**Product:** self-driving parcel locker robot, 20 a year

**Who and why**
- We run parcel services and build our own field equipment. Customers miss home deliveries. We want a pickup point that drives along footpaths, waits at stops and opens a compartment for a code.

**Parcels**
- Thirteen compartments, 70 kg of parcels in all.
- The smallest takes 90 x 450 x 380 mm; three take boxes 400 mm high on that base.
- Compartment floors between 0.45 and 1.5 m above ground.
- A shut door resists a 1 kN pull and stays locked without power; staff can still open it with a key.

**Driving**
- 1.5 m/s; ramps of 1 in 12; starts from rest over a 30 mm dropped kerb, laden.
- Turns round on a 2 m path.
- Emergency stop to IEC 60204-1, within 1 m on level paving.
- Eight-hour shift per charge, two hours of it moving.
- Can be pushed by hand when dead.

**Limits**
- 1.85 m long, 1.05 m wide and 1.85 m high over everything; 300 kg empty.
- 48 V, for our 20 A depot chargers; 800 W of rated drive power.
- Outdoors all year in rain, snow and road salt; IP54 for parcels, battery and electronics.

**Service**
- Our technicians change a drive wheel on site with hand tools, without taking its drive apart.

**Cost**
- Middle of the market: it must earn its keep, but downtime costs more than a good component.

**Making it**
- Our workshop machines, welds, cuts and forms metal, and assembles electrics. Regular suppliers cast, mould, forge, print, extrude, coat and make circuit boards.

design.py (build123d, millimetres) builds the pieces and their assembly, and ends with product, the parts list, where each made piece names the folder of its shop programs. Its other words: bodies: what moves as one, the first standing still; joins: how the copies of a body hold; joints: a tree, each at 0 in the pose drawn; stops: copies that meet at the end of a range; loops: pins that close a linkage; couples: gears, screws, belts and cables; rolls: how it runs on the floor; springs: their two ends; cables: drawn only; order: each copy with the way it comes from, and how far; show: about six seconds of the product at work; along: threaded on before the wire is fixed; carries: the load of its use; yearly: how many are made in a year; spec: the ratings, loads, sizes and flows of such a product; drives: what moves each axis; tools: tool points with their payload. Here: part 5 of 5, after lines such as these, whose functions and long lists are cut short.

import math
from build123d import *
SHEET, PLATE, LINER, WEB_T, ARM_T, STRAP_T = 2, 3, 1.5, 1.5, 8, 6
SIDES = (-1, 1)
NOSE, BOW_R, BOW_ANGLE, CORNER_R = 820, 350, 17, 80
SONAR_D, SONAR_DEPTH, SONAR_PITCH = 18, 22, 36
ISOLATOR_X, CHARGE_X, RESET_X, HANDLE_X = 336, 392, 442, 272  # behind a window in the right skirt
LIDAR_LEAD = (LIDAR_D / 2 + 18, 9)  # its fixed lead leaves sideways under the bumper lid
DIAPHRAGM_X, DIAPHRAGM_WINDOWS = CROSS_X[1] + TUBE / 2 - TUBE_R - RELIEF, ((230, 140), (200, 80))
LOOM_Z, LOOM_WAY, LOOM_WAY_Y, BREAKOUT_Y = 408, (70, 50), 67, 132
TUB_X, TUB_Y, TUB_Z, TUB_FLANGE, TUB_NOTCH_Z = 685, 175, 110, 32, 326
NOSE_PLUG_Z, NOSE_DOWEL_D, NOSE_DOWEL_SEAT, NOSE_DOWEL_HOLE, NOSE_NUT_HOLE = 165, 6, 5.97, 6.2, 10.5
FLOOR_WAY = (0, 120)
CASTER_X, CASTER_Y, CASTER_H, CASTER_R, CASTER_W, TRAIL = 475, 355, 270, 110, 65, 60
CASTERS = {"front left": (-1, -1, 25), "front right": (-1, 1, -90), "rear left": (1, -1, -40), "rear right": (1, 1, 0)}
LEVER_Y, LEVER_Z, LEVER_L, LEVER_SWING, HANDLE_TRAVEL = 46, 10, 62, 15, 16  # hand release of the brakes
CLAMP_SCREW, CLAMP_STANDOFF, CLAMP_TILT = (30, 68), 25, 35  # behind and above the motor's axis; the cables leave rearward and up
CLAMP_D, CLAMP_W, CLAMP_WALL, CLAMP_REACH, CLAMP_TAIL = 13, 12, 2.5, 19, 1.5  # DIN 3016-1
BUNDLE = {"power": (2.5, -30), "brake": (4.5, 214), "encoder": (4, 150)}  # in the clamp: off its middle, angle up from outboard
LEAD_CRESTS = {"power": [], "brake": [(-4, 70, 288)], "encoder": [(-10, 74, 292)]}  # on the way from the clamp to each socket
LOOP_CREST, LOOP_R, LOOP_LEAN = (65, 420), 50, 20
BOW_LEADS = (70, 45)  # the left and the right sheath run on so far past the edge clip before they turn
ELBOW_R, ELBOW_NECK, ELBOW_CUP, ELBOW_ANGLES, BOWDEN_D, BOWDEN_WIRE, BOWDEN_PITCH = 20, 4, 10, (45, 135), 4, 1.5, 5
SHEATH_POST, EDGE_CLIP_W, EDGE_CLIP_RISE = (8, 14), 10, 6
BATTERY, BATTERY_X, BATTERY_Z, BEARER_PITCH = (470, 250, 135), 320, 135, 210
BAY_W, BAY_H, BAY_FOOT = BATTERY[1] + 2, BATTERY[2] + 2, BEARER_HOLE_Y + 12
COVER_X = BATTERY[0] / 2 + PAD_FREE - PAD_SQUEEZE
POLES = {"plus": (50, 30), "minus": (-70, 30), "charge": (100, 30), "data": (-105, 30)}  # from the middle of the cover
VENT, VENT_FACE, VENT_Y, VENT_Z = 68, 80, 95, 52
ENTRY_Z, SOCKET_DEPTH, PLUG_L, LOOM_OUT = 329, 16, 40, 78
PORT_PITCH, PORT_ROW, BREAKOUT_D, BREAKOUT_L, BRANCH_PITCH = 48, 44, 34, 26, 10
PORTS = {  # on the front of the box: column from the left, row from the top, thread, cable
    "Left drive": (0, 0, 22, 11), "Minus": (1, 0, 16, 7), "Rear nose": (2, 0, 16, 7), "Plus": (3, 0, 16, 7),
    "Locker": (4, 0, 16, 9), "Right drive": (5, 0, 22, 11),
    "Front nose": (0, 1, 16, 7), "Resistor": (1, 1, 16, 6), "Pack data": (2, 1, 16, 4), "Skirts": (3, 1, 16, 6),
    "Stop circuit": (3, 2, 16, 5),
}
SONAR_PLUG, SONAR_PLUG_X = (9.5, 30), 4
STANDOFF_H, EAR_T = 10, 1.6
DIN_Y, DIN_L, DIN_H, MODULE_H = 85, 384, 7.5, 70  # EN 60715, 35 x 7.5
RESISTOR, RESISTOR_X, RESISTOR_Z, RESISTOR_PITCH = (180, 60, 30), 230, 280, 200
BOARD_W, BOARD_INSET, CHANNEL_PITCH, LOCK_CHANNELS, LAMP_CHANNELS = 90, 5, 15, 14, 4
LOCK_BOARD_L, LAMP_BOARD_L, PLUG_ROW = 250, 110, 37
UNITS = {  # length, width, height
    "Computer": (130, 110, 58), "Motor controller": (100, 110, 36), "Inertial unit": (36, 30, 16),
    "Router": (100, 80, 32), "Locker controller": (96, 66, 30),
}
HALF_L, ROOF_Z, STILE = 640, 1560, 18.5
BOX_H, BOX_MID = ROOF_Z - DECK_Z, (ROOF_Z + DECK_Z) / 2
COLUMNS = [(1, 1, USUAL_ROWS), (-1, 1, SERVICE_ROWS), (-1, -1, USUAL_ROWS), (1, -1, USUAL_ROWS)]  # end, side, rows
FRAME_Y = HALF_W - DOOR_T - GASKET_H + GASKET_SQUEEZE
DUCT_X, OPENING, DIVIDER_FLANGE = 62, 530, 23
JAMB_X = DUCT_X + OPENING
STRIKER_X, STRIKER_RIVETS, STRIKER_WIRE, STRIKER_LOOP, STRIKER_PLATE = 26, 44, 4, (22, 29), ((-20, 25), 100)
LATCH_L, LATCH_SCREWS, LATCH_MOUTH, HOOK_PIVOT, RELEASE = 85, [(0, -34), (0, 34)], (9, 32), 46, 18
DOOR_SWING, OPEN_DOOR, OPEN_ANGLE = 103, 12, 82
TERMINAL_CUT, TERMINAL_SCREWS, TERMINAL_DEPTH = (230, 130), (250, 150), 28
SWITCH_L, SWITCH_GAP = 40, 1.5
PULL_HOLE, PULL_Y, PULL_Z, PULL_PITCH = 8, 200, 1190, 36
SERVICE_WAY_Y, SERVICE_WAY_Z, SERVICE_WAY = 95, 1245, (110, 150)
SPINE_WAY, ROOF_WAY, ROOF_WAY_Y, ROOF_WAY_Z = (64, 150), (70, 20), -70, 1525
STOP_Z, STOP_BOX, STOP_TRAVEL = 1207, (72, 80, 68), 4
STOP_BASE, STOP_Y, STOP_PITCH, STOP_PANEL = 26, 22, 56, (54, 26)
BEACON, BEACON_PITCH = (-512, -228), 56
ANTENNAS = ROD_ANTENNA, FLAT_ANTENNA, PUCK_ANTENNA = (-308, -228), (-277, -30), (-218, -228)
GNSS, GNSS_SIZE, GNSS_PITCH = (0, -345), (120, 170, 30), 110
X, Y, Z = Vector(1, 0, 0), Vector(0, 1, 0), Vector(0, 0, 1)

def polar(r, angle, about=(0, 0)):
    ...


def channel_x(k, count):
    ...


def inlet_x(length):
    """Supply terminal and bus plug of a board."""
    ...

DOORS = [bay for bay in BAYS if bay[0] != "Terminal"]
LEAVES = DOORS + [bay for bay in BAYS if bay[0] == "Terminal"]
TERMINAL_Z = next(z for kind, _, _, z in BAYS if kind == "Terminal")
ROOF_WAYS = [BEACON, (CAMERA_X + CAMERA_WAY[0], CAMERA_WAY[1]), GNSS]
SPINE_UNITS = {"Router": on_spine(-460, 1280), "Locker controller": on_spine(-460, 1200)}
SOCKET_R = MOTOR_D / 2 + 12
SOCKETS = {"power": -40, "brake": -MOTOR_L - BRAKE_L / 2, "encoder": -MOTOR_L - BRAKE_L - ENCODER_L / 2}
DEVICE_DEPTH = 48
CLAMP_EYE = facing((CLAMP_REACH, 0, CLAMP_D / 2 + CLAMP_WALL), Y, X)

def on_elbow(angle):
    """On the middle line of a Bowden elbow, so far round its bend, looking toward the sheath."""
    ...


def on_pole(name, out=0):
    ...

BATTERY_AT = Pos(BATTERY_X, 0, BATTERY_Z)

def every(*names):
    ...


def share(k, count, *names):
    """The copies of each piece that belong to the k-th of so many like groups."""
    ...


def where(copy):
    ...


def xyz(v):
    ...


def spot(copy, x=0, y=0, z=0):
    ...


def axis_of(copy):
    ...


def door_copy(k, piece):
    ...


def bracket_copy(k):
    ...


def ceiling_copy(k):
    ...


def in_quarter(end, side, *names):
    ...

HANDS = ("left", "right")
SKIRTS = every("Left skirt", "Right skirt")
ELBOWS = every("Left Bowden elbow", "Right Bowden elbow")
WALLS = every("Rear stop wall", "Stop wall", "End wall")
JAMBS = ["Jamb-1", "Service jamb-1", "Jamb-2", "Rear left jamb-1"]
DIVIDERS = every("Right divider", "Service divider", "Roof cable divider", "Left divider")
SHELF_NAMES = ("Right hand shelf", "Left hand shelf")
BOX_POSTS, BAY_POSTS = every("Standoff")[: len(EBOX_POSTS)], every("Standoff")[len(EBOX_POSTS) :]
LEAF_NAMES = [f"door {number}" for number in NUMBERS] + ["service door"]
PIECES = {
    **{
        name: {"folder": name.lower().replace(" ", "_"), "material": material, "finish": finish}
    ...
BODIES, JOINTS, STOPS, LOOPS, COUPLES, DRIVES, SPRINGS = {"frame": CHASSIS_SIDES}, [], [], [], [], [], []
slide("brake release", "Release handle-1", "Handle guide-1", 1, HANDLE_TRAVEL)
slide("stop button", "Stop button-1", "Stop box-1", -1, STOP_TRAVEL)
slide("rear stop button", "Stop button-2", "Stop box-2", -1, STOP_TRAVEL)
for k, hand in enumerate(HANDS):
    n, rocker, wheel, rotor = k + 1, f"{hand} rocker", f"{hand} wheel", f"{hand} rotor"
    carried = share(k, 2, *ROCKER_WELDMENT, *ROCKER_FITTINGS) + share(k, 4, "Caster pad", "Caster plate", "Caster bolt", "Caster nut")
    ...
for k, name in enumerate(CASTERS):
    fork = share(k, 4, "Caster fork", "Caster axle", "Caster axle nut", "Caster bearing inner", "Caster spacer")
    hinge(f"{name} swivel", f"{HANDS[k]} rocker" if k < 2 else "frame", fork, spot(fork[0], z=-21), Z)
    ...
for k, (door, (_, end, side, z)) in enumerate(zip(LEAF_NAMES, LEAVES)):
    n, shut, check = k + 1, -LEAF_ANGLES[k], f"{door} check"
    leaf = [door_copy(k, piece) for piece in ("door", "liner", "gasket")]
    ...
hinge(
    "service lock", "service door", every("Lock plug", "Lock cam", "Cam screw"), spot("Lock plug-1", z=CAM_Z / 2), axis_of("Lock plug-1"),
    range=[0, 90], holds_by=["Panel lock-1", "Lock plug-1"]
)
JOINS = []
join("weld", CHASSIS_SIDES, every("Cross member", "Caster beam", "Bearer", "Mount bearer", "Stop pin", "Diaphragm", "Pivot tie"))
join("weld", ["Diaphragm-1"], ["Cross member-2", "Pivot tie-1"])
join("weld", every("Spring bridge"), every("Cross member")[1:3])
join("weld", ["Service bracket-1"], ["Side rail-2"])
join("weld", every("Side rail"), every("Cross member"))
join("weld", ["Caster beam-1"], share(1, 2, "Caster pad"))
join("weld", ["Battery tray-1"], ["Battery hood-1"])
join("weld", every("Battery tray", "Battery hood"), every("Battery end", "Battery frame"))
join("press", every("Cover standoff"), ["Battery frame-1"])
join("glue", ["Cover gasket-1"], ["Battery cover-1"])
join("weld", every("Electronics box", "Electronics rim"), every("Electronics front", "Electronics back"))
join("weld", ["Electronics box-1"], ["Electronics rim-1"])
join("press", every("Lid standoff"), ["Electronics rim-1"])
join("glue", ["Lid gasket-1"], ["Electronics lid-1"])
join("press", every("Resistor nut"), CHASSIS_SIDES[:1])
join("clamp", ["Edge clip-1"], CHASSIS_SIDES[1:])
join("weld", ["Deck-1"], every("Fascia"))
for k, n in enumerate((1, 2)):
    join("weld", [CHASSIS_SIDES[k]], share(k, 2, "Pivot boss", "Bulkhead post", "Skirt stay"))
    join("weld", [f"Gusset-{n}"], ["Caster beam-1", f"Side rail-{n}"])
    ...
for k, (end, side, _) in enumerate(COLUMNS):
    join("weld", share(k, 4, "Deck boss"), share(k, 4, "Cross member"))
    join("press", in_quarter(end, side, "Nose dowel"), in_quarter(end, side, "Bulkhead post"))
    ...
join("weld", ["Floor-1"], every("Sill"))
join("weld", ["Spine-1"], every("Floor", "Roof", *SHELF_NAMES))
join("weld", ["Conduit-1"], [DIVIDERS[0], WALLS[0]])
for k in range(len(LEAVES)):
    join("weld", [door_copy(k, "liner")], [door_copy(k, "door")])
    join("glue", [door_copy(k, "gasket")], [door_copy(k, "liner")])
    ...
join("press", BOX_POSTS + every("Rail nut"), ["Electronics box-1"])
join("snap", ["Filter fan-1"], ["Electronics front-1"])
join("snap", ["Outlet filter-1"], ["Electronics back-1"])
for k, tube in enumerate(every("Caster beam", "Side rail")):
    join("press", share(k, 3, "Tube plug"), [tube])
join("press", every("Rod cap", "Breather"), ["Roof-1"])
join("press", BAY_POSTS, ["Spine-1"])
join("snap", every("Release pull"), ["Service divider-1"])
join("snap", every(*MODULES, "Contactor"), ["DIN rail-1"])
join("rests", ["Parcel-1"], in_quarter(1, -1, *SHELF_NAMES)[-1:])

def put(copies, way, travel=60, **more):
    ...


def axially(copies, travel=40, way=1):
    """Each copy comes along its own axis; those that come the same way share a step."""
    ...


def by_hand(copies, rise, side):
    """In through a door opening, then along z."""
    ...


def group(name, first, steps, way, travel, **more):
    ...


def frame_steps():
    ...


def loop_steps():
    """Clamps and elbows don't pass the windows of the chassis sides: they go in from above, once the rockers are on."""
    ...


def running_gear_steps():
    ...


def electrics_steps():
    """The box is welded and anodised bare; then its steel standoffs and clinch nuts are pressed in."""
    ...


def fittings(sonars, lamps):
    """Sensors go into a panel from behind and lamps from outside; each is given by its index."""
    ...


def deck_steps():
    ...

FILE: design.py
def nose_steps(k):
    def own(*names):
        return share(k, 2, *names)

    out, bumper = X * SIDES[k], f"bumper {k + 1}"
    steps = axially(own("Bumper lid nut", "Bracket nut", "Bulkhead nut", "Bumper stay"))
    steps += group(f"lidar bracket {k + 1}", own("Lidar bracket"), put(own("Lidar pin"), Z), out, 60)
    steps += axially(own("Bracket screw", "Nose connector")) + axially(own("Nose connector nut"))
    steps += put(own("Lidar", "Lidar window"), Z) + axially(own("Lidar screw"))
    fitted = put(own("Bumper lid"), Z) + axially(own("Cable clip", "Clip screw")) + fittings(range(5 * k, 5 * k + 5), (2 * k, 2 * k + 1))
    steps += [{"group": bumper, "steps": [{"put": own("Bumper")}, *fitted]}, {"put": [f"@{bumper}"], "path": [xyz(out * 5), xyz(Z * 300)]}]
    steps += axially(own("Bumper screw", "Bumper lid screw"))
    return group(f"nose {k + 1}", own("Bulkhead"), steps, out, 350) + axially(own("Bulkhead screw"))


def shell_steps():
    """The noses go on last, once all looms are plugged into the electronics box."""
    steps = []
    for k, side in enumerate(SIDES):
        fitted = fittings((10 + 2 * k, 11 + 2 * k), (4 + k,)) + axially(share(k, 2, "Sonar plug"), 20, -1)
        steps += group(f"{HANDS[k]} skirt", [SKIRTS[k]], fitted, Y * side, 80)
    return steps + axially(every("Skirt screw", "Axle screw")) + nose_steps(0) + nose_steps(1)


def door_steps(k):
    def own(*names):
        return share(k, len(LEAVES), *names)

    n, name, inward, (_, end, side, _) = k + 1, LEAF_NAMES[k], axis_of(door_copy(k, "door")), LEAVES[k]
    inside = group(f"{name} check plate", own("Check plate"), axially(own("Foot nut")), -inward, 40)
    if k < len(DOORS):
        inside += put([f"Striker-{n}"], inward) + put([f"Striker plate-{n}"], -inward) + axially(share(k, len(DOORS), "Striker rivet"))
    steps = group(f"{name} liner", [door_copy(k, "liner")], inside, inward, 40)
    steps += axially(own("Door bush")) + put([door_copy(k, "gasket")], inward, 80)
    if k == len(DOORS):
        steps += axially(every("Terminal", "Display"), 60) + axially(every("Terminal screw"), 60)
        steps += axially(every("Panel lock", "Lock plug")) + axially(["Lock nut-1"])
    steps += put(own("Check foot", "Check arm", "Check shoe"), inward) + axially(own("Foot screw"), 60)
    hook = {"aside": {f"Latch hook-{n}": [-8 * end, 0, 0]}} if k < len(DOORS) and n != OPEN_DOOR else {}  # the striker turns it aside
    return group(name, [door_copy(k, "door")], steps, Y * side, 80, **hook)


def ceiling_steps(copy, way, travel):
    """A shelf or the roof gets the brackets of its door checks on the bench."""
    steps = []
    for k in (k for k in range(len(LEAVES)) if ceiling_copy(k) == copy):
        steps += group(f"{LEAF_NAMES[k]} bracket", [bracket_copy(k)], put([f"Check nut-{k + 1}"], Z), -Z, 80)
    return group(copy.lower(), [copy], steps, way, travel)


def locker_steps():
    steps = group("spine", ["Spine-1"], put(BAY_POSTS, -Y), Z, 60)
    for k in range(len(COLUMNS)):
        steps += group(f"divider {k + 1}", [DIVIDERS[k]], axially(share(k, 4, "Strip nut")), Z, 60)
    for k, (end, side, _) in enumerate(COLUMNS):
        for copy in in_quarter(end, side, *SHELF_NAMES)[::-1]:
            steps += ceiling_steps(copy, Y * side, 460)
    steps += put(["Conduit-1"], X) + put(["Sill-1"], -Y) + put(["Sill-2"], Y) + ceiling_steps("Roof-1", Z, 100)
    for k, (end, side, _) in enumerate(COLUMNS):  # jamb, lugs and wall are welded on the bench; the dams slide into sill and roof rail
        corner = put(in_quarter(end, side, "Keeper nut"), Y * side) + put(in_quarter(end, side, "Hinge lug"), Y * -side)
        steps += group(f"corner {k + 1}", [JAMBS[k]], corner + put([WALLS[k]], X * end), X * end, 80)
    steps += axially(every("Spine edging", "Service edging", "Roof edging", "Roof grommet"))
    steps += by_hand(every("Breakout")[-1:], 70, 1) + axially(every("Breakout nut")[-1:])
    steps += axially(every("Breather", "Release pull"))
    steps += put(every("Beacon base", "Beacon lens"), Z)
    steps += put(every("Camera", "Rod antenna", "Flat antenna", "Puck antenna"), Z) + put(["Camera hood-1"], Z)
    steps += group("satellite antenna", ["Antenna housing-1"], axially(["Satellite antenna-1", "Antenna nut-4"]), Z, 40)
    for side in SIDES:
        steps += by_hand([c for c in every("Antenna nut")[:3] + every("Roof screw", "Housing screw") if spot(c).Y * side > 0], -100, side)
    for k, end in enumerate(SIDES):
        steps += put(share(k, 2, "Stop base", "Stop box", "Stop button"), X * end) + axially(share(k, 2, "Stop box screw"), 90)
    steps += put(every(*SPINE_UNITS, "Lock board"), Y, 470) + put(every("Standoff screw")[len(BOX_POSTS) :], Y, 470)
    for hand, side in zip(HANDS, SIDES):
        latches = [k for k, door in enumerate(DOORS) if door[2] == side]
        strip = axially(share(SIDES.index(side), 2, "Strip seal"))
        if side > 0:
            strip += axially(["Door switch-1"], 60) + axially(every("Switch nut"))
        for k in latches:
            strip += put(share(k, len(DOORS), "Latch", "Latch hook"), Y * -side) + axially(share(k, len(DOORS), "Latch screw"))
        steps += group(f"{hand} lock strip", [f"{hand.capitalize()} lock strip-1"], strip, Y * side, 110)
    steps = group("locker box", ["Floor-1"], steps + axially(every("Strip screw")), Z, 80)
    steps += [step for name in ("Box washer", "Box bolt") for k, side in enumerate(SIDES) for step in by_hand(every(name)[k::2], 70, side)]
    # A rod is fed down through one leaf after the other. Its keeper, the check screws and the cam go in with the leaves open.
    steps += [step for k in range(len(LEAVES)) for step in door_steps(k)] + put(every("Hinge rod"), Z, BOX_H + 10)
    steps += axially(every("Rod cap", "Rod keeper", "Check screw")) + put(["Lock cam-1"], -Y) + axially(["Cam screw-1"], 60)
    return steps + put(["Parcel-1"], -Y, 320)


ORDER = frame_steps() + running_gear_steps() + loop_steps() + electrics_steps() + deck_steps() + locker_steps() + shell_steps()

# Cables
# Every loom is one jacketed cable on a coded plug in the front of the electronics box, and runs back over its lid: the box slides out
# under them. Those with several ends divide in a potted breakout.
# They are tied to the frame, but hang free in a loop behind each nose; ties and small plugs are left out
# Power, brake and encoder cables are high-flex PUR, rated for five diameters in motion. They reach each rocker in a free service loop,
# gripped only by the breakout on the frame and the loop clamp on the motor. The sheath of each brake release runs in a free bow from the
# edge clip on the frame to the elbow on its brake. Neither loop nor bow is tied along its length.

CABLES = []

def laid(d, corners):
    """Straight runs on the frame between corners, each turned at up to four diameters."""
    points = [Vector(c) for c in corners]
    points = [p for p, before in zip(points, [None, *points]) if before is None or (p - before).length > 0.5]
    runs = [b - a for a, b in zip(points, points[1:])]
    through = []
    for k, (a, run) in enumerate(zip(points, runs)):
        way, first, final = run.normalized(), k == 0, k == len(runs) - 1
        cut = min(4 * d, run.length / (1 if first or final else 2))
        start, stop = 0 if first else cut, run.length - (0 if final else cut)
        through += [["frame", xyz(a + way * s), xyz(way)] for s in ((start, stop) if stop - start > 1 else (stop if final else start,))]
    return through


def add_cable(d, colour, through):
    CABLES.append({"d": d, "finish": f"{colour} rubber", "through": through})


def cable(d, colour, *corners, tail=()):
    """Laid on the frame; tail: the bodies of its last points."""
    through = laid(d, corners)
    for point, body in zip(through[::-1], tail[::-1]):
        point[0] = body
    add_cable(d, colour, through)


def lead(copy, x, y, z, out):
    """A terminal on a copy, and a point straight out from it."""
    return [spot(copy, x, y, z), spot(copy, x, y, z + out)]


def terminal(copy, x, y):
    """On top of a unit in the electronics box, and up to the height of the cable entries."""
    name = copy.rpartition("-")[0]
    p = spot(copy, x, y, UNITS[name][2] if name in UNITS else EAR_T if name == "Lamp board" else MODULE_H)
    return [p, Vector(p.X, p.Y, ENTRY_Z)]


def link(d, colour, a, b):
    cable(d, colour, *terminal(*a), *terminal(*b)[::-1])


def leave(port, *cores):
    """Lays the cores (size, colour, terminal) inside the box to a socket, and gives the start of the loom on its plug."""
    copy = f"{port} connector-1"
    for k, (d, colour, start) in enumerate(cores):
        back, inside = lead(copy, 5 * (k - (len(cores) - 1) / 2), 0, -SOCKET_DEPTH, -24)
        cable(d, colour, *terminal(*start), (inside.X, inside.Y, ENTRY_Z), inside, back)
    return lead(copy, 0, 0, PLUG_L, LOOM_OUT - PLUG_L)


def loom(port, colour, cores, lane, *corners):
    """From a plug up between those above it, over the lid to its lane in the diaphragm, and on through the corners."""
    _, row, _, d = PORTS[port]
    plug, ahead = leave(port, *cores)
    over = (ahead.X, ahead.Y + (0, -1, 1)[row] * PORT_PITCH / 2, LOOM_Z)
    cable(d, colour, plug, ahead, over, (DIAPHRAGM_X - 70, lane, LOOM_Z), *corners)


def trunk(k):
    return spot(f"Breakout-{k + 1}", z=-SOCKET_DEPTH)


def branch(k, way, out):
    return lead(f"Breakout-{k + 1}", way * BRANCH_PITCH, 0, BREAKOUT_L, out)


def sonar_lead(k, x=0):
    return lead(f"Sonar-{k + 1}", x, 0, -SONAR_DEPTH, -22)


def lamp_lead(k):
    return lead(every("Head lamp", "Tail lamp", "Side lamp")[k], 0, 0, -8, -36)


def device_lead(copy, x=0):
    return lead(copy, x, 0, -DEVICE_DEPTH, -60)


def lamp_plug(k):
    return ("Lamp board-1", channel_x(k, LAMP_CHANNELS), -PLUG_ROW)


def from_pole(name, x):
    """From a pole of the battery through its gland, up, and forward to x."""
    p = (BATTERY_AT * on_pole(name, 26 if name == "plus" else 10)).position
    riser = BATTERY_X + COVER_X + 58
    return [p, Vector(riser, p.Y, p.Z), Vector(riser, p.Y, ENTRY_Z), Vector(riser - 90, p.Y, LOOM_Z), Vector(x, p.Y, LOOM_Z)]


def wire_supply():
    cable(7, "red", *from_pole("plus", ISOLATOR_X + 5), *device_lead("Isolator-1", 5)[::-1])
    isolator = device_lead("Isolator-1", -5)
    loom("Plus", "red", [(7, "red", ("Fuse block-1", -15, 32))], 46, (isolator[0].X - 30, 46, LOOM_Z), *isolator[::-1])
    loom("Minus", "black", [(7, "black", ("Fuse block-1", -15, -32))], POLES["minus"][0], *from_pole("minus", BATTERY_X)[::-1])
    loom("Pack data", "blue", [(4, "blue", ("Computer-1", 0, 30))], -58, (110, -58, LOOM_Z + 14), *from_pole("data", BATTERY_X)[::-1])
    resistor = spot("Brake resistor-1", -60, RESISTOR[1] / 2, RESISTOR[2] / 2)
    over = [(120, -86, LOOM_Z), (resistor.X, resistor.Y, LOOM_Z - 10)]
    loom("Resistor", "white", [(5, "white", ("Brake chopper-1", 0, 32))], -86, *over, resistor)
    cable(7, "orange", *from_pole("charge", CHARGE_X - 4), *device_lead("Charge socket-1", -4)[::-1])
    cable(4, "yellow", *device_lead("Charge socket-1", 5), *device_lead("Reset button-1", -5)[::-1])
    link(6, "red", ("Fuse block-1", 15, -32), ("Contactor-1", 0, 32))
    link(6, "red", ("Contactor-1", 0, -32), ("Contactor-2", 0, 32))
    link(6, "red", ("Contactor-2", 0, -32), ("Motor controller-1", -10, 45))
    link(6, "black", ("Fuse block-1", 0, -32), ("Motor controller-1", -30, 45))
    link(3, "red", ("Contactor-2", 12, 32), ("Precharge relay-1", 0, 32))
    link(3, "red", ("Precharge relay-1", 0, -32), ("Contactor-2", 12, -32))
    link(5, "grey", ("Motor controller-1", 20, 45), ("Brake chopper-1", 0, -32))
    link(5, "grey", ("Fuse block-1", 15, 32), ("Converter 12 V-1", 10, 32))
    link(5, "grey", ("Fuse block-1", 0, 20), ("Converter 24 V-1", 0, 32))
    link(4, "grey", ("Converter 24 V-1", 0, -32), ("Safety relay-1", -5, 32))
    link(4, "yellow", ("Safety relay-1", 5, 32), ("Contactor-1", -12, 15))
    link(4, "yellow", ("Safety relay-1", 5, 10), ("Precharge relay-1", 0, 14))
    link(4, "yellow", ("Precharge relay-1", 0, 0), ("Contactor-2", -12, 0))
    link(3, "yellow", ("Safety relay-1", 5, 0), ("Contactor-1", -12, -8))
    link(3, "yellow", ("Contactor-1", 6, -8), ("Contactor-2", -6, -8))
    link(3, "yellow", ("Contactor-2", 12, -18), ("Safety relay-1", 5, -18))
    link(4, "yellow", ("Safety relay-1", 5, -32), ("Brake relay-1", 0, 32))
    link(3, "yellow", ("Safety relay-1", 5, 20), ("Motor controller-1", -40, 28))
    link(4, "yellow", ("Computer-1", 30, 45), ("Safety relay-1", -5, -20))
    link(4, "yellow", ("Motor controller-1", -40, 40), ("Brake relay-1", 0, 0))
    link(6, "grey", ("Converter 12 V-1", -12, -32), ("Branch fuses-1", 0, 32))
    link(5, "grey", ("Branch fuses-1", -7, -34), ("Computer-1", 10, 45))
    link(4, "grey", ("Branch fuses-1", -7, -20), ("Ethernet switch-1", 0, 34))
    link(4, "grey", ("Branch fuses-1", 0, -34), ("Lamp board-1", inlet_x(LAMP_BOARD_L)[0], PLUG_ROW))
    fan = spot("Filter fan-1", z=-16) + Z * (VENT / 2 - 0.3)
    cable(3, "grey", *terminal("Branch fuses-1", -7, 0), (fan.X, fan.Y, ENTRY_Z), fan)
    link(5, "blue", ("Computer-1", -20, 45), ("Ethernet switch-1", 0, -32))
    link(4, "blue", ("Computer-1", 50, 15), ("Motor controller-1", -40, 15))
    link(4, "blue", ("Computer-1", 50, 45), ("Inertial unit-1", 0, 0))
    link(4, "blue", ("Computer-1", 50, 30), ("Lamp board-1", inlet_x(LAMP_BOARD_L)[1], PLUG_ROW))
    cores = [(4, "yellow", ("Safety relay-1", -5, -10)), (3, "yellow", ("Safety relay-1", -5, 0))]
    loom("Stop circuit", "yellow", cores, 62, (150, 62, LOOM_Z), (330, 130, LOOM_Z + 30), *device_lead("Reset button-1")[::-1])
    handle = lead("Handle guide-1", 0, -7.5, -DEVICE_DEPTH, -30)
    cable(3, "yellow", *lead("Reset button-1", 0, -7.5, -DEVICE_DEPTH, -30), *handle[::-1])


def service_loop(k, way, socket):
    """From a breakout rearward, round and forward into the loop clamp; from there, fixed on the rocker, to a socket of the motor."""
    rocker, out, clamp = f"{HANDS[k]} rocker", Y * SIDES[k], where(f"Loop clamp-{k + 1}") * CLAMP_EYE
    aside, above = polar(*BUNDLE[socket])
    eye, rearward = clamp.position + out * aside + clamp.x_axis.direction * above, X.rotate(Axis.Y, -CLAMP_TILT)
    start, plug = branch(k, way, 0)[0], spot(f"Motor stator-{k + 1}", SOCKET_R, 0, SOCKETS[socket])
    lean = Z.rotate(Axis.X, -SIDES[k] * LOOP_LEAN)
    crest = Vector(LOOP_CREST[0], start.Y, LOOP_CREST[1])
    turn = [polar(1, angle) for angle in (90, 45, 0)]
    loop = [(start, X), *((crest + (X * u + lean * (v - 1)) * LOOP_R, X * v - lean * u) for u, v in turn)]
    held = [(eye - rearward * (s * CLAMP_W / 2), -rearward) for s in SIDES]
    held += [(Vector(x, SIDES[k] * y, z), -out) for x, y, z in LEAD_CRESTS[socket]] + [(plug, -Z)]
    return [[body, xyz(p), xyz(heading)] for body, points in (("frame", loop), (rocker, held)) for p, heading in points]


def brake_release(k):
    """The sheath, from the handle through the edge clip to the cup of the elbow, and the wire in it, which runs on to the lever."""
    rocker, angle = f"{HANDS[k]} rocker", ELBOW_ANGLES[k]
    pull = lead("Release handle-1", -SIDES[k] * BOWDEN_PITCH / 2, 0, -DEVICE_DEPTH, -50)
    clip = [spot("Edge clip-1", pull[0].X - HANDLE_X, y, EDGE_CLIP_RISE) for y in (30, -EDGE_CLIP_W / 2)]
    bend = [where(ELBOWS[k]) * p for p in (on_elbow(angle) * Pos(0, 0, ELBOW_CUP), *(on_elbow(angle * n / 3) for n in (3, 2, 1, 0)))]
    elbow = [[rocker, xyz(p.position), xyz(-p.z_axis.direction)] for p in bend]
    sheath = [*laid(BOWDEN_D, pull + clip), ["frame", xyz(clip[1] - Y * BOW_LEADS[k]), xyz(-Y)], *elbow[:2]]
    lever = [f"{HANDS[k]} brake lever", xyz(spot(f"Brake-{k + 1}", LEVER_L, LEVER_Y - 5, LEVER_Z)), elbow[-1][2]]
    add_cable(BOWDEN_D, "black", sheath)
    wire = [["brake release", *sheath[0][1:]], *sheath[1:], *elbow[2:], lever]
    CABLES.append({"d": BOWDEN_WIRE, "finish": "stainless steel", "through": wire})


def wire_drives():
    for k, (hand, side) in enumerate(zip(HANDS, SIDES)):
        cores = {
            "power": (8, "orange", ("Motor controller-1", 0, 20 + 10 * side)),
            "brake": (4, "black", ("Brake relay-1", 0, -24 + 8 * side)),
            "encoder": (5, "green", ("Motor controller-1", -20, 20 + 10 * side)),
        }
        loom(f"{hand.capitalize()} drive", "orange", cores.values(), side * BREAKOUT_Y, trunk(k))
        for way, (socket, (d, colour, _)) in zip((side, 0, -side), cores.items()):
            add_cable(d, colour, service_loop(k, way, socket))
        brake_release(k)


def wire_shell():
    for k, end in enumerate(SIDES):
        lidar = [spot(f"Lidar-{k + 1}", 0, LIDAR_LEAD[0] + y, LIDAR_LEAD[1] - drop) for y, drop in ((0, 0), (45, 0), (45, 60))]
        for s, colour, load in ((-1, "blue", lidar), (1, "black", sonar_lead(5 * k + 2))):
            cable(5, colour, *lead(f"Nose connector-{k + 1}", -4 * s, 0, -SOCKET_DEPTH, -33), *load[::-1])
        cores = [(5, "blue", ("Ethernet switch-1", 0, 8 * end - 8)), (5, "black", lamp_plug(k))]
        plug = lead(f"Nose connector-{k + 1}", 0, 0, PLUG_L, 28)
        slack = [(end * (TUB_X - 45), -145, z) for z in (ENTRY_Z - 40, NOSE_PLUG_Z)]
        if end > 0:
            loom("Rear nose", "black", cores, -44, (200, -44, LOOM_Z + 14), (CASTER_X, -135, LOOM_Z + 25), *slack, *plug[::-1])
        else:
            cable(PORTS["Front nose"][3], "black", *leave("Front nose", *cores), slack[1], *plug[::-1])
        for j, s in enumerate(SIDES):
            nose = 5 * k + 2
            for a, b in (
                (sonar_lead(nose, 5 * s), lamp_lead(2 * k + j)), (lamp_lead(2 * k + j), sonar_lead(nose + s, -4 * s)),
                (sonar_lead(nose + s, 4 * s), sonar_lead(nose + 2 * s))
            ):
                cable(4, "black", *a, *b[::-1])
    loom("Skirts", "black", [(5, "black", lamp_plug(k)) for k in (2, 3)], 0, trunk(2))
    for k, side in enumerate(SIDES):
        front, rear, lamp = 10 + 2 * k, 11 + 2 * k, lamp_lead(4 + k)
        start, plug = branch(2, side, 360), lead(f"Sonar plug-{k + 1}", 0, 0, -SONAR_PLUG[1], -60)
        low = BATTERY_Z + BAY_H + SHEET + 3  # the slack lies on the battery hood, under the bows of the brake release
        slack = [(start[1].X, side * 40, low), (190, side * 110, low), (plug[1].X - 20, side * TUB_Y, plug[1].Z)]
        cable(5, "black", *start, *slack, *plug[::-1])
        cable(4, "black", *sonar_lead(rear, -5), *lamp[::-1])
        cable(4, "black", *lamp, *sonar_lead(front)[::-1])


def bay_plug(copy, x, y, depth):
    """On a unit of the service bay, and out to a depth from the spine."""
    name = copy.rpartition("-")[0]
    p = spot(copy, x, y, UNITS[name][2] if name in UNITS else EAR_T)
    return [p, Vector(p.X, depth, p.Z)]


def to_duct(plug, x, z):
    """From a plug through the service divider into the cable duct, at height z."""
    return [*plug, Vector(-DUCT_X - 28, plug[-1].Y, z), Vector(x, plug[-1].Y, z)]


def wire_lockers():
    for k, (_, end, side, z) in enumerate(DOORS):
        x, level, riser = end * (STRIKER_X - 6), SERVICE_WAY_Z - 60 + 5 * k, side * (170 + 10 * k)
        back = Vector(x, side * (FRAME_Y - PLATE - LATCH_L), z)
        plug = bay_plug("Lock board-1", channel_x(k, LOCK_CHANNELS), -PLUG_ROW, 52 + 5 * k)
        cable(4, "grey", *to_duct(plug, x, level), (x, riser - side * 50 * (abs(z - level) < 100), level), (x, riser, z), back)
        pull, lever = spot(f"Release pull-{k + 1}", z=-14), back - X * (end * 10)
        across_spine = [(lever.X, 60, level), (lever.X, riser + 50 * (abs(z - level) < 100), level)] if side < 0 else []
        climb = [(lever.X, riser if side < 0 else max(riser, pull.Y - PULL_PITCH / 2), z)] * (side < 0 or abs(z - pull.Z) > PULL_PITCH)
        cable(3, "black", pull, (lever.X, pull.Y, pull.Z), *across_spine, *climb, lever)
    tamper = lead("Door switch-1", 0, 0, -SWITCH_L, -55)
    spare = bay_plug("Lock board-1", channel_x(LOCK_CHANNELS - 1, LOCK_CHANNELS) + 3, -PLUG_ROW, 117)
    cable(3, "grey", *to_duct(spare, tamper[0].X, SERVICE_WAY_Z + 66), *tamper[::-1])
    under = ROOF_Z - 14
    for j, (d, start, (x, y), z) in enumerate((
        (4, ("Lock board-1", channel_x(LOCK_CHANNELS - 1, LOCK_CHANNELS), -PLUG_ROW), BEACON, ROOF_Z - 8),
        (3, ("Router-1", -40, 30), ROD_ANTENNA, under),
        (3, ("Router-1", -25, 30), PUCK_ANTENNA, under),
        (4, ("Router-1", -40, 0), ROOF_WAYS[1], ROOF_Z + 16),
        (3, ("Router-1", -10, 30), FLAT_ANTENNA, under),
    )):
        level, riser = SERVICE_WAY_Z + 20 + 7 * j, ROOF_WAY_Y + 11 * (j - 2)
        camera = [spot("Camera-1", 70, y, 16)] if z > ROOF_Z else []
        cable(
            d, "black", *to_duct(bay_plug(*start, 122 + 4 * j), 0, level), (0, riser, level),
            (0, riser, ROOF_WAY_Z), (x, riser, ROOF_WAY_Z), (x, y, ROOF_WAY_Z), (x, y, z), *camera
        )
    level = SERVICE_WAY_Z + 60
    cable(
        3, "black", *to_duct(bay_plug("Router-1", 5, 30, 110), 0, level), (0, -150, level),
        (0, -150, ROOF_WAY_Z), (*GNSS, ROOF_WAY_Z), spot("Satellite antenna-1", z=-14)
    )
    supply, bus = inlet_x(LOCK_BOARD_L)
    stop = lead("Stop base-1", STOP_Y, 3, -8, -30)
    cores = [(6, "grey", ("Branch fuses-1", 7, -34)), (5, "blue", ("Ethernet switch-1", 0, 22)), (5, "yellow", ("Safety relay-1", -5, -32))]
    loom("Locker", "grey", cores, 82, (DIAPHRAGM_X + 30, 82, LOOM_Z + 10), (*FLOOR_WAY, LOOM_Z + 30), trunk(3))
    for (d, colour, _), (way, plug, level) in zip(cores, (
        (-1, bay_plug("Lock board-1", supply, PLUG_ROW, FLOOR_WAY[1] - BRANCH_PITCH), 10),
        (0, bay_plug("Router-1", -20, 0, FLOOR_WAY[1]), 14),
        (1, [*stop, Vector(stop[1].X + 60, FLOOR_WAY[1] + BRANCH_PITCH, STOP_Z)], 5),
    )):
        cable(d, colour, branch(3, way, 0)[0], *to_duct(plug, FLOOR_WAY[0], SERVICE_WAY_Z + level)[::-1])
    onward, rear = lead("Stop base-1", STOP_Y, -3, -8, -40), spot("Stop base-2", STOP_Y, 0, -8)
    onward = to_duct([*onward, Vector(onward[1].X + 40, SERVICE_WAY_Y + 45, STOP_Z - 8)], DUCT_X - 28, STOP_Z)
    cable(5, "yellow", *onward, (onward[-1].X, rear.Y, rear.Z), rear)
    for colour, a, b in (
        ("grey", ("Lock board-1", supply, PLUG_ROW), ("Locker controller-1", -35, 20)),
        ("grey", ("Locker controller-1", 35, 20), ("Router-1", 35, -25)),
        ("blue", ("Locker controller-1", 10, 20), ("Router-1", 10, -25)),
        ("blue", ("Locker controller-1", -35, -5), ("Lock board-1", bus, PLUG_ROW)),
    ):
        cable(4, colour, *bay_plug(*a, 70), *bay_plug(*b, 70)[::-1])
    socket = [spot("Terminal-1", TERMINAL_CUT[0] / 2 + x, 0, 4 - TERMINAL_DEPTH) for x in (-0.5, 110)]
    slack = [(-300, 170, TERMINAL_Z), (-300, 250, TERMINAL_Z), (-JAMB_X + 60, 300, TERMINAL_Z)]
    cable(5, "black", *bay_plug("Locker controller-1", 20, -20, 150), *slack, *socket[::-1], tail=["service door"] * 3)


wire_supply()
wire_drives()
wire_shell()
wire_lockers()

SHOW = [
    {"move": {"door 12": 1.3 - OPEN_ANGLE, "latch 12": -RELEASE}, "seconds": 1},
    {"move": {"door 12": 0.4 - OPEN_ANGLE, "latch 12": 13 - RELEASE}, "seconds": 0.1},  # the striker rides up the ramp
    {"move": {"door 12": -OPEN_ANGLE}, "seconds": 0.1},
    {"move": {"latch 12": -RELEASE, **{f"{name} swivel": -swivel for name, (_, _, swivel) in CASTERS.items()}}, "seconds": 0.6},
    {"move": {"roll": 900}, "light": True, "seconds": 2.4},
    {"move": {"latch 09": RELEASE}, "seconds": 0.2},
    {"move": {"latch 13": RELEASE}, "seconds": 0.2},
    {"move": {"door 09": 95, "door 13": 95}, "seconds": 1.5},
]

product = {
    "name": "Autonomous parcel locker robot",
    "yearly": 20,
    "pieces": PIECES,
    "bodies": BODIES,
    "joins": JOINS,
    "joints": JOINTS,
    "stops": STOPS,
    "loops": LOOPS,
    "couples": COUPLES,
    "springs": SPRINGS,
    "drives": DRIVES,
    "tools": [{"on": "Spine-1", "at": [0, 0, BOX_MID], "payload_kg": 70}],  # the parcels of all lockers at their middle
    "rolls": {
        "along": [-1, 0, 0],
        "wheels": [[f"{hand} wheel", f"Drive tyre-{k}"] for k, hand in enumerate(HANDS, 1)] + [
            [f"{name} caster", f"Caster tyre-{k}"] for k, name in enumerate(CASTERS, 1)
        ],
    },
    # 48 V, 60 A: battery, main fuse, isolator, fuse block. The charge socket has the pack's own 20 A port; the pack reports to the
    #   computer (blue).
    # 48 V, 40 A: fuse block, both contactors in series, motor controller. The precharge relay bridges the second contactor with 33 ohm
    #   (1.6 A), and lets it close once the controller is charged. Above 58 V the chopper feeds the brake resistor (white).
    #   Each motor takes 26 A at 110 N m through its orange cable; its encoder answers through the green one.
    # 24 V, 2.5 A: converter, safety relay. The relay reads both contacts of both stop buttons (yellow), the contactors' mirror contacts,
    #   the charge interlock, the brake release handle, the computer's watchdog and the reset button. Its instant contacts start the
    #   motor controller's quick stop (70 N m at each wheel). Its delayed ones feed the contactor and precharge coils and the contacts of
    #   the brake relay, with which the motor controller lifts both spring brakes (black): a stop of category 1, IEC 60204-1.
    # 12 V, 20 A: converter, branch fuses: locker box 10 A, computer 7.5 A, lamp board 5 A, filter fan 1 A, and 3 A for the
    #   Ethernet switch, which powers both lidars (blue).
    #   Each of the lamp board's four plugs feeds the lamps and the sonar bus of one bumper or skirt (black).
    # 12 V, 10 A above the deck: lock board, locker controller, router, terminal, camera. The lock board pulses one latch at a time
    #   (2 A, grey, with its door switch), switches the beacon and reads the switch of the service door.
    # Without power: Bowden cables (black) run from the handle on the service bracket to both brakes, and from thirteen pulls behind
    #   the locked service door to the latches.
    "cables": CABLES,
    "order": ORDER,
    "show": SHOW,
    "carries": [{"on": ["Floor-1"], "newtons": 290}, {"on": every(*SHELF_NAMES), "newtons": 400}],
    "spec": {
        "size": [2 * NOSE, None, 1665], "grams": 230000, "volts": 48, "watts": 800, "ip": 54,
        "loads": [{"on": "Latch-13", "newtons": 1040, "way": xyz(-Y)}, {"joint": "left wheel", "newton_metres": 110}],
    },
}
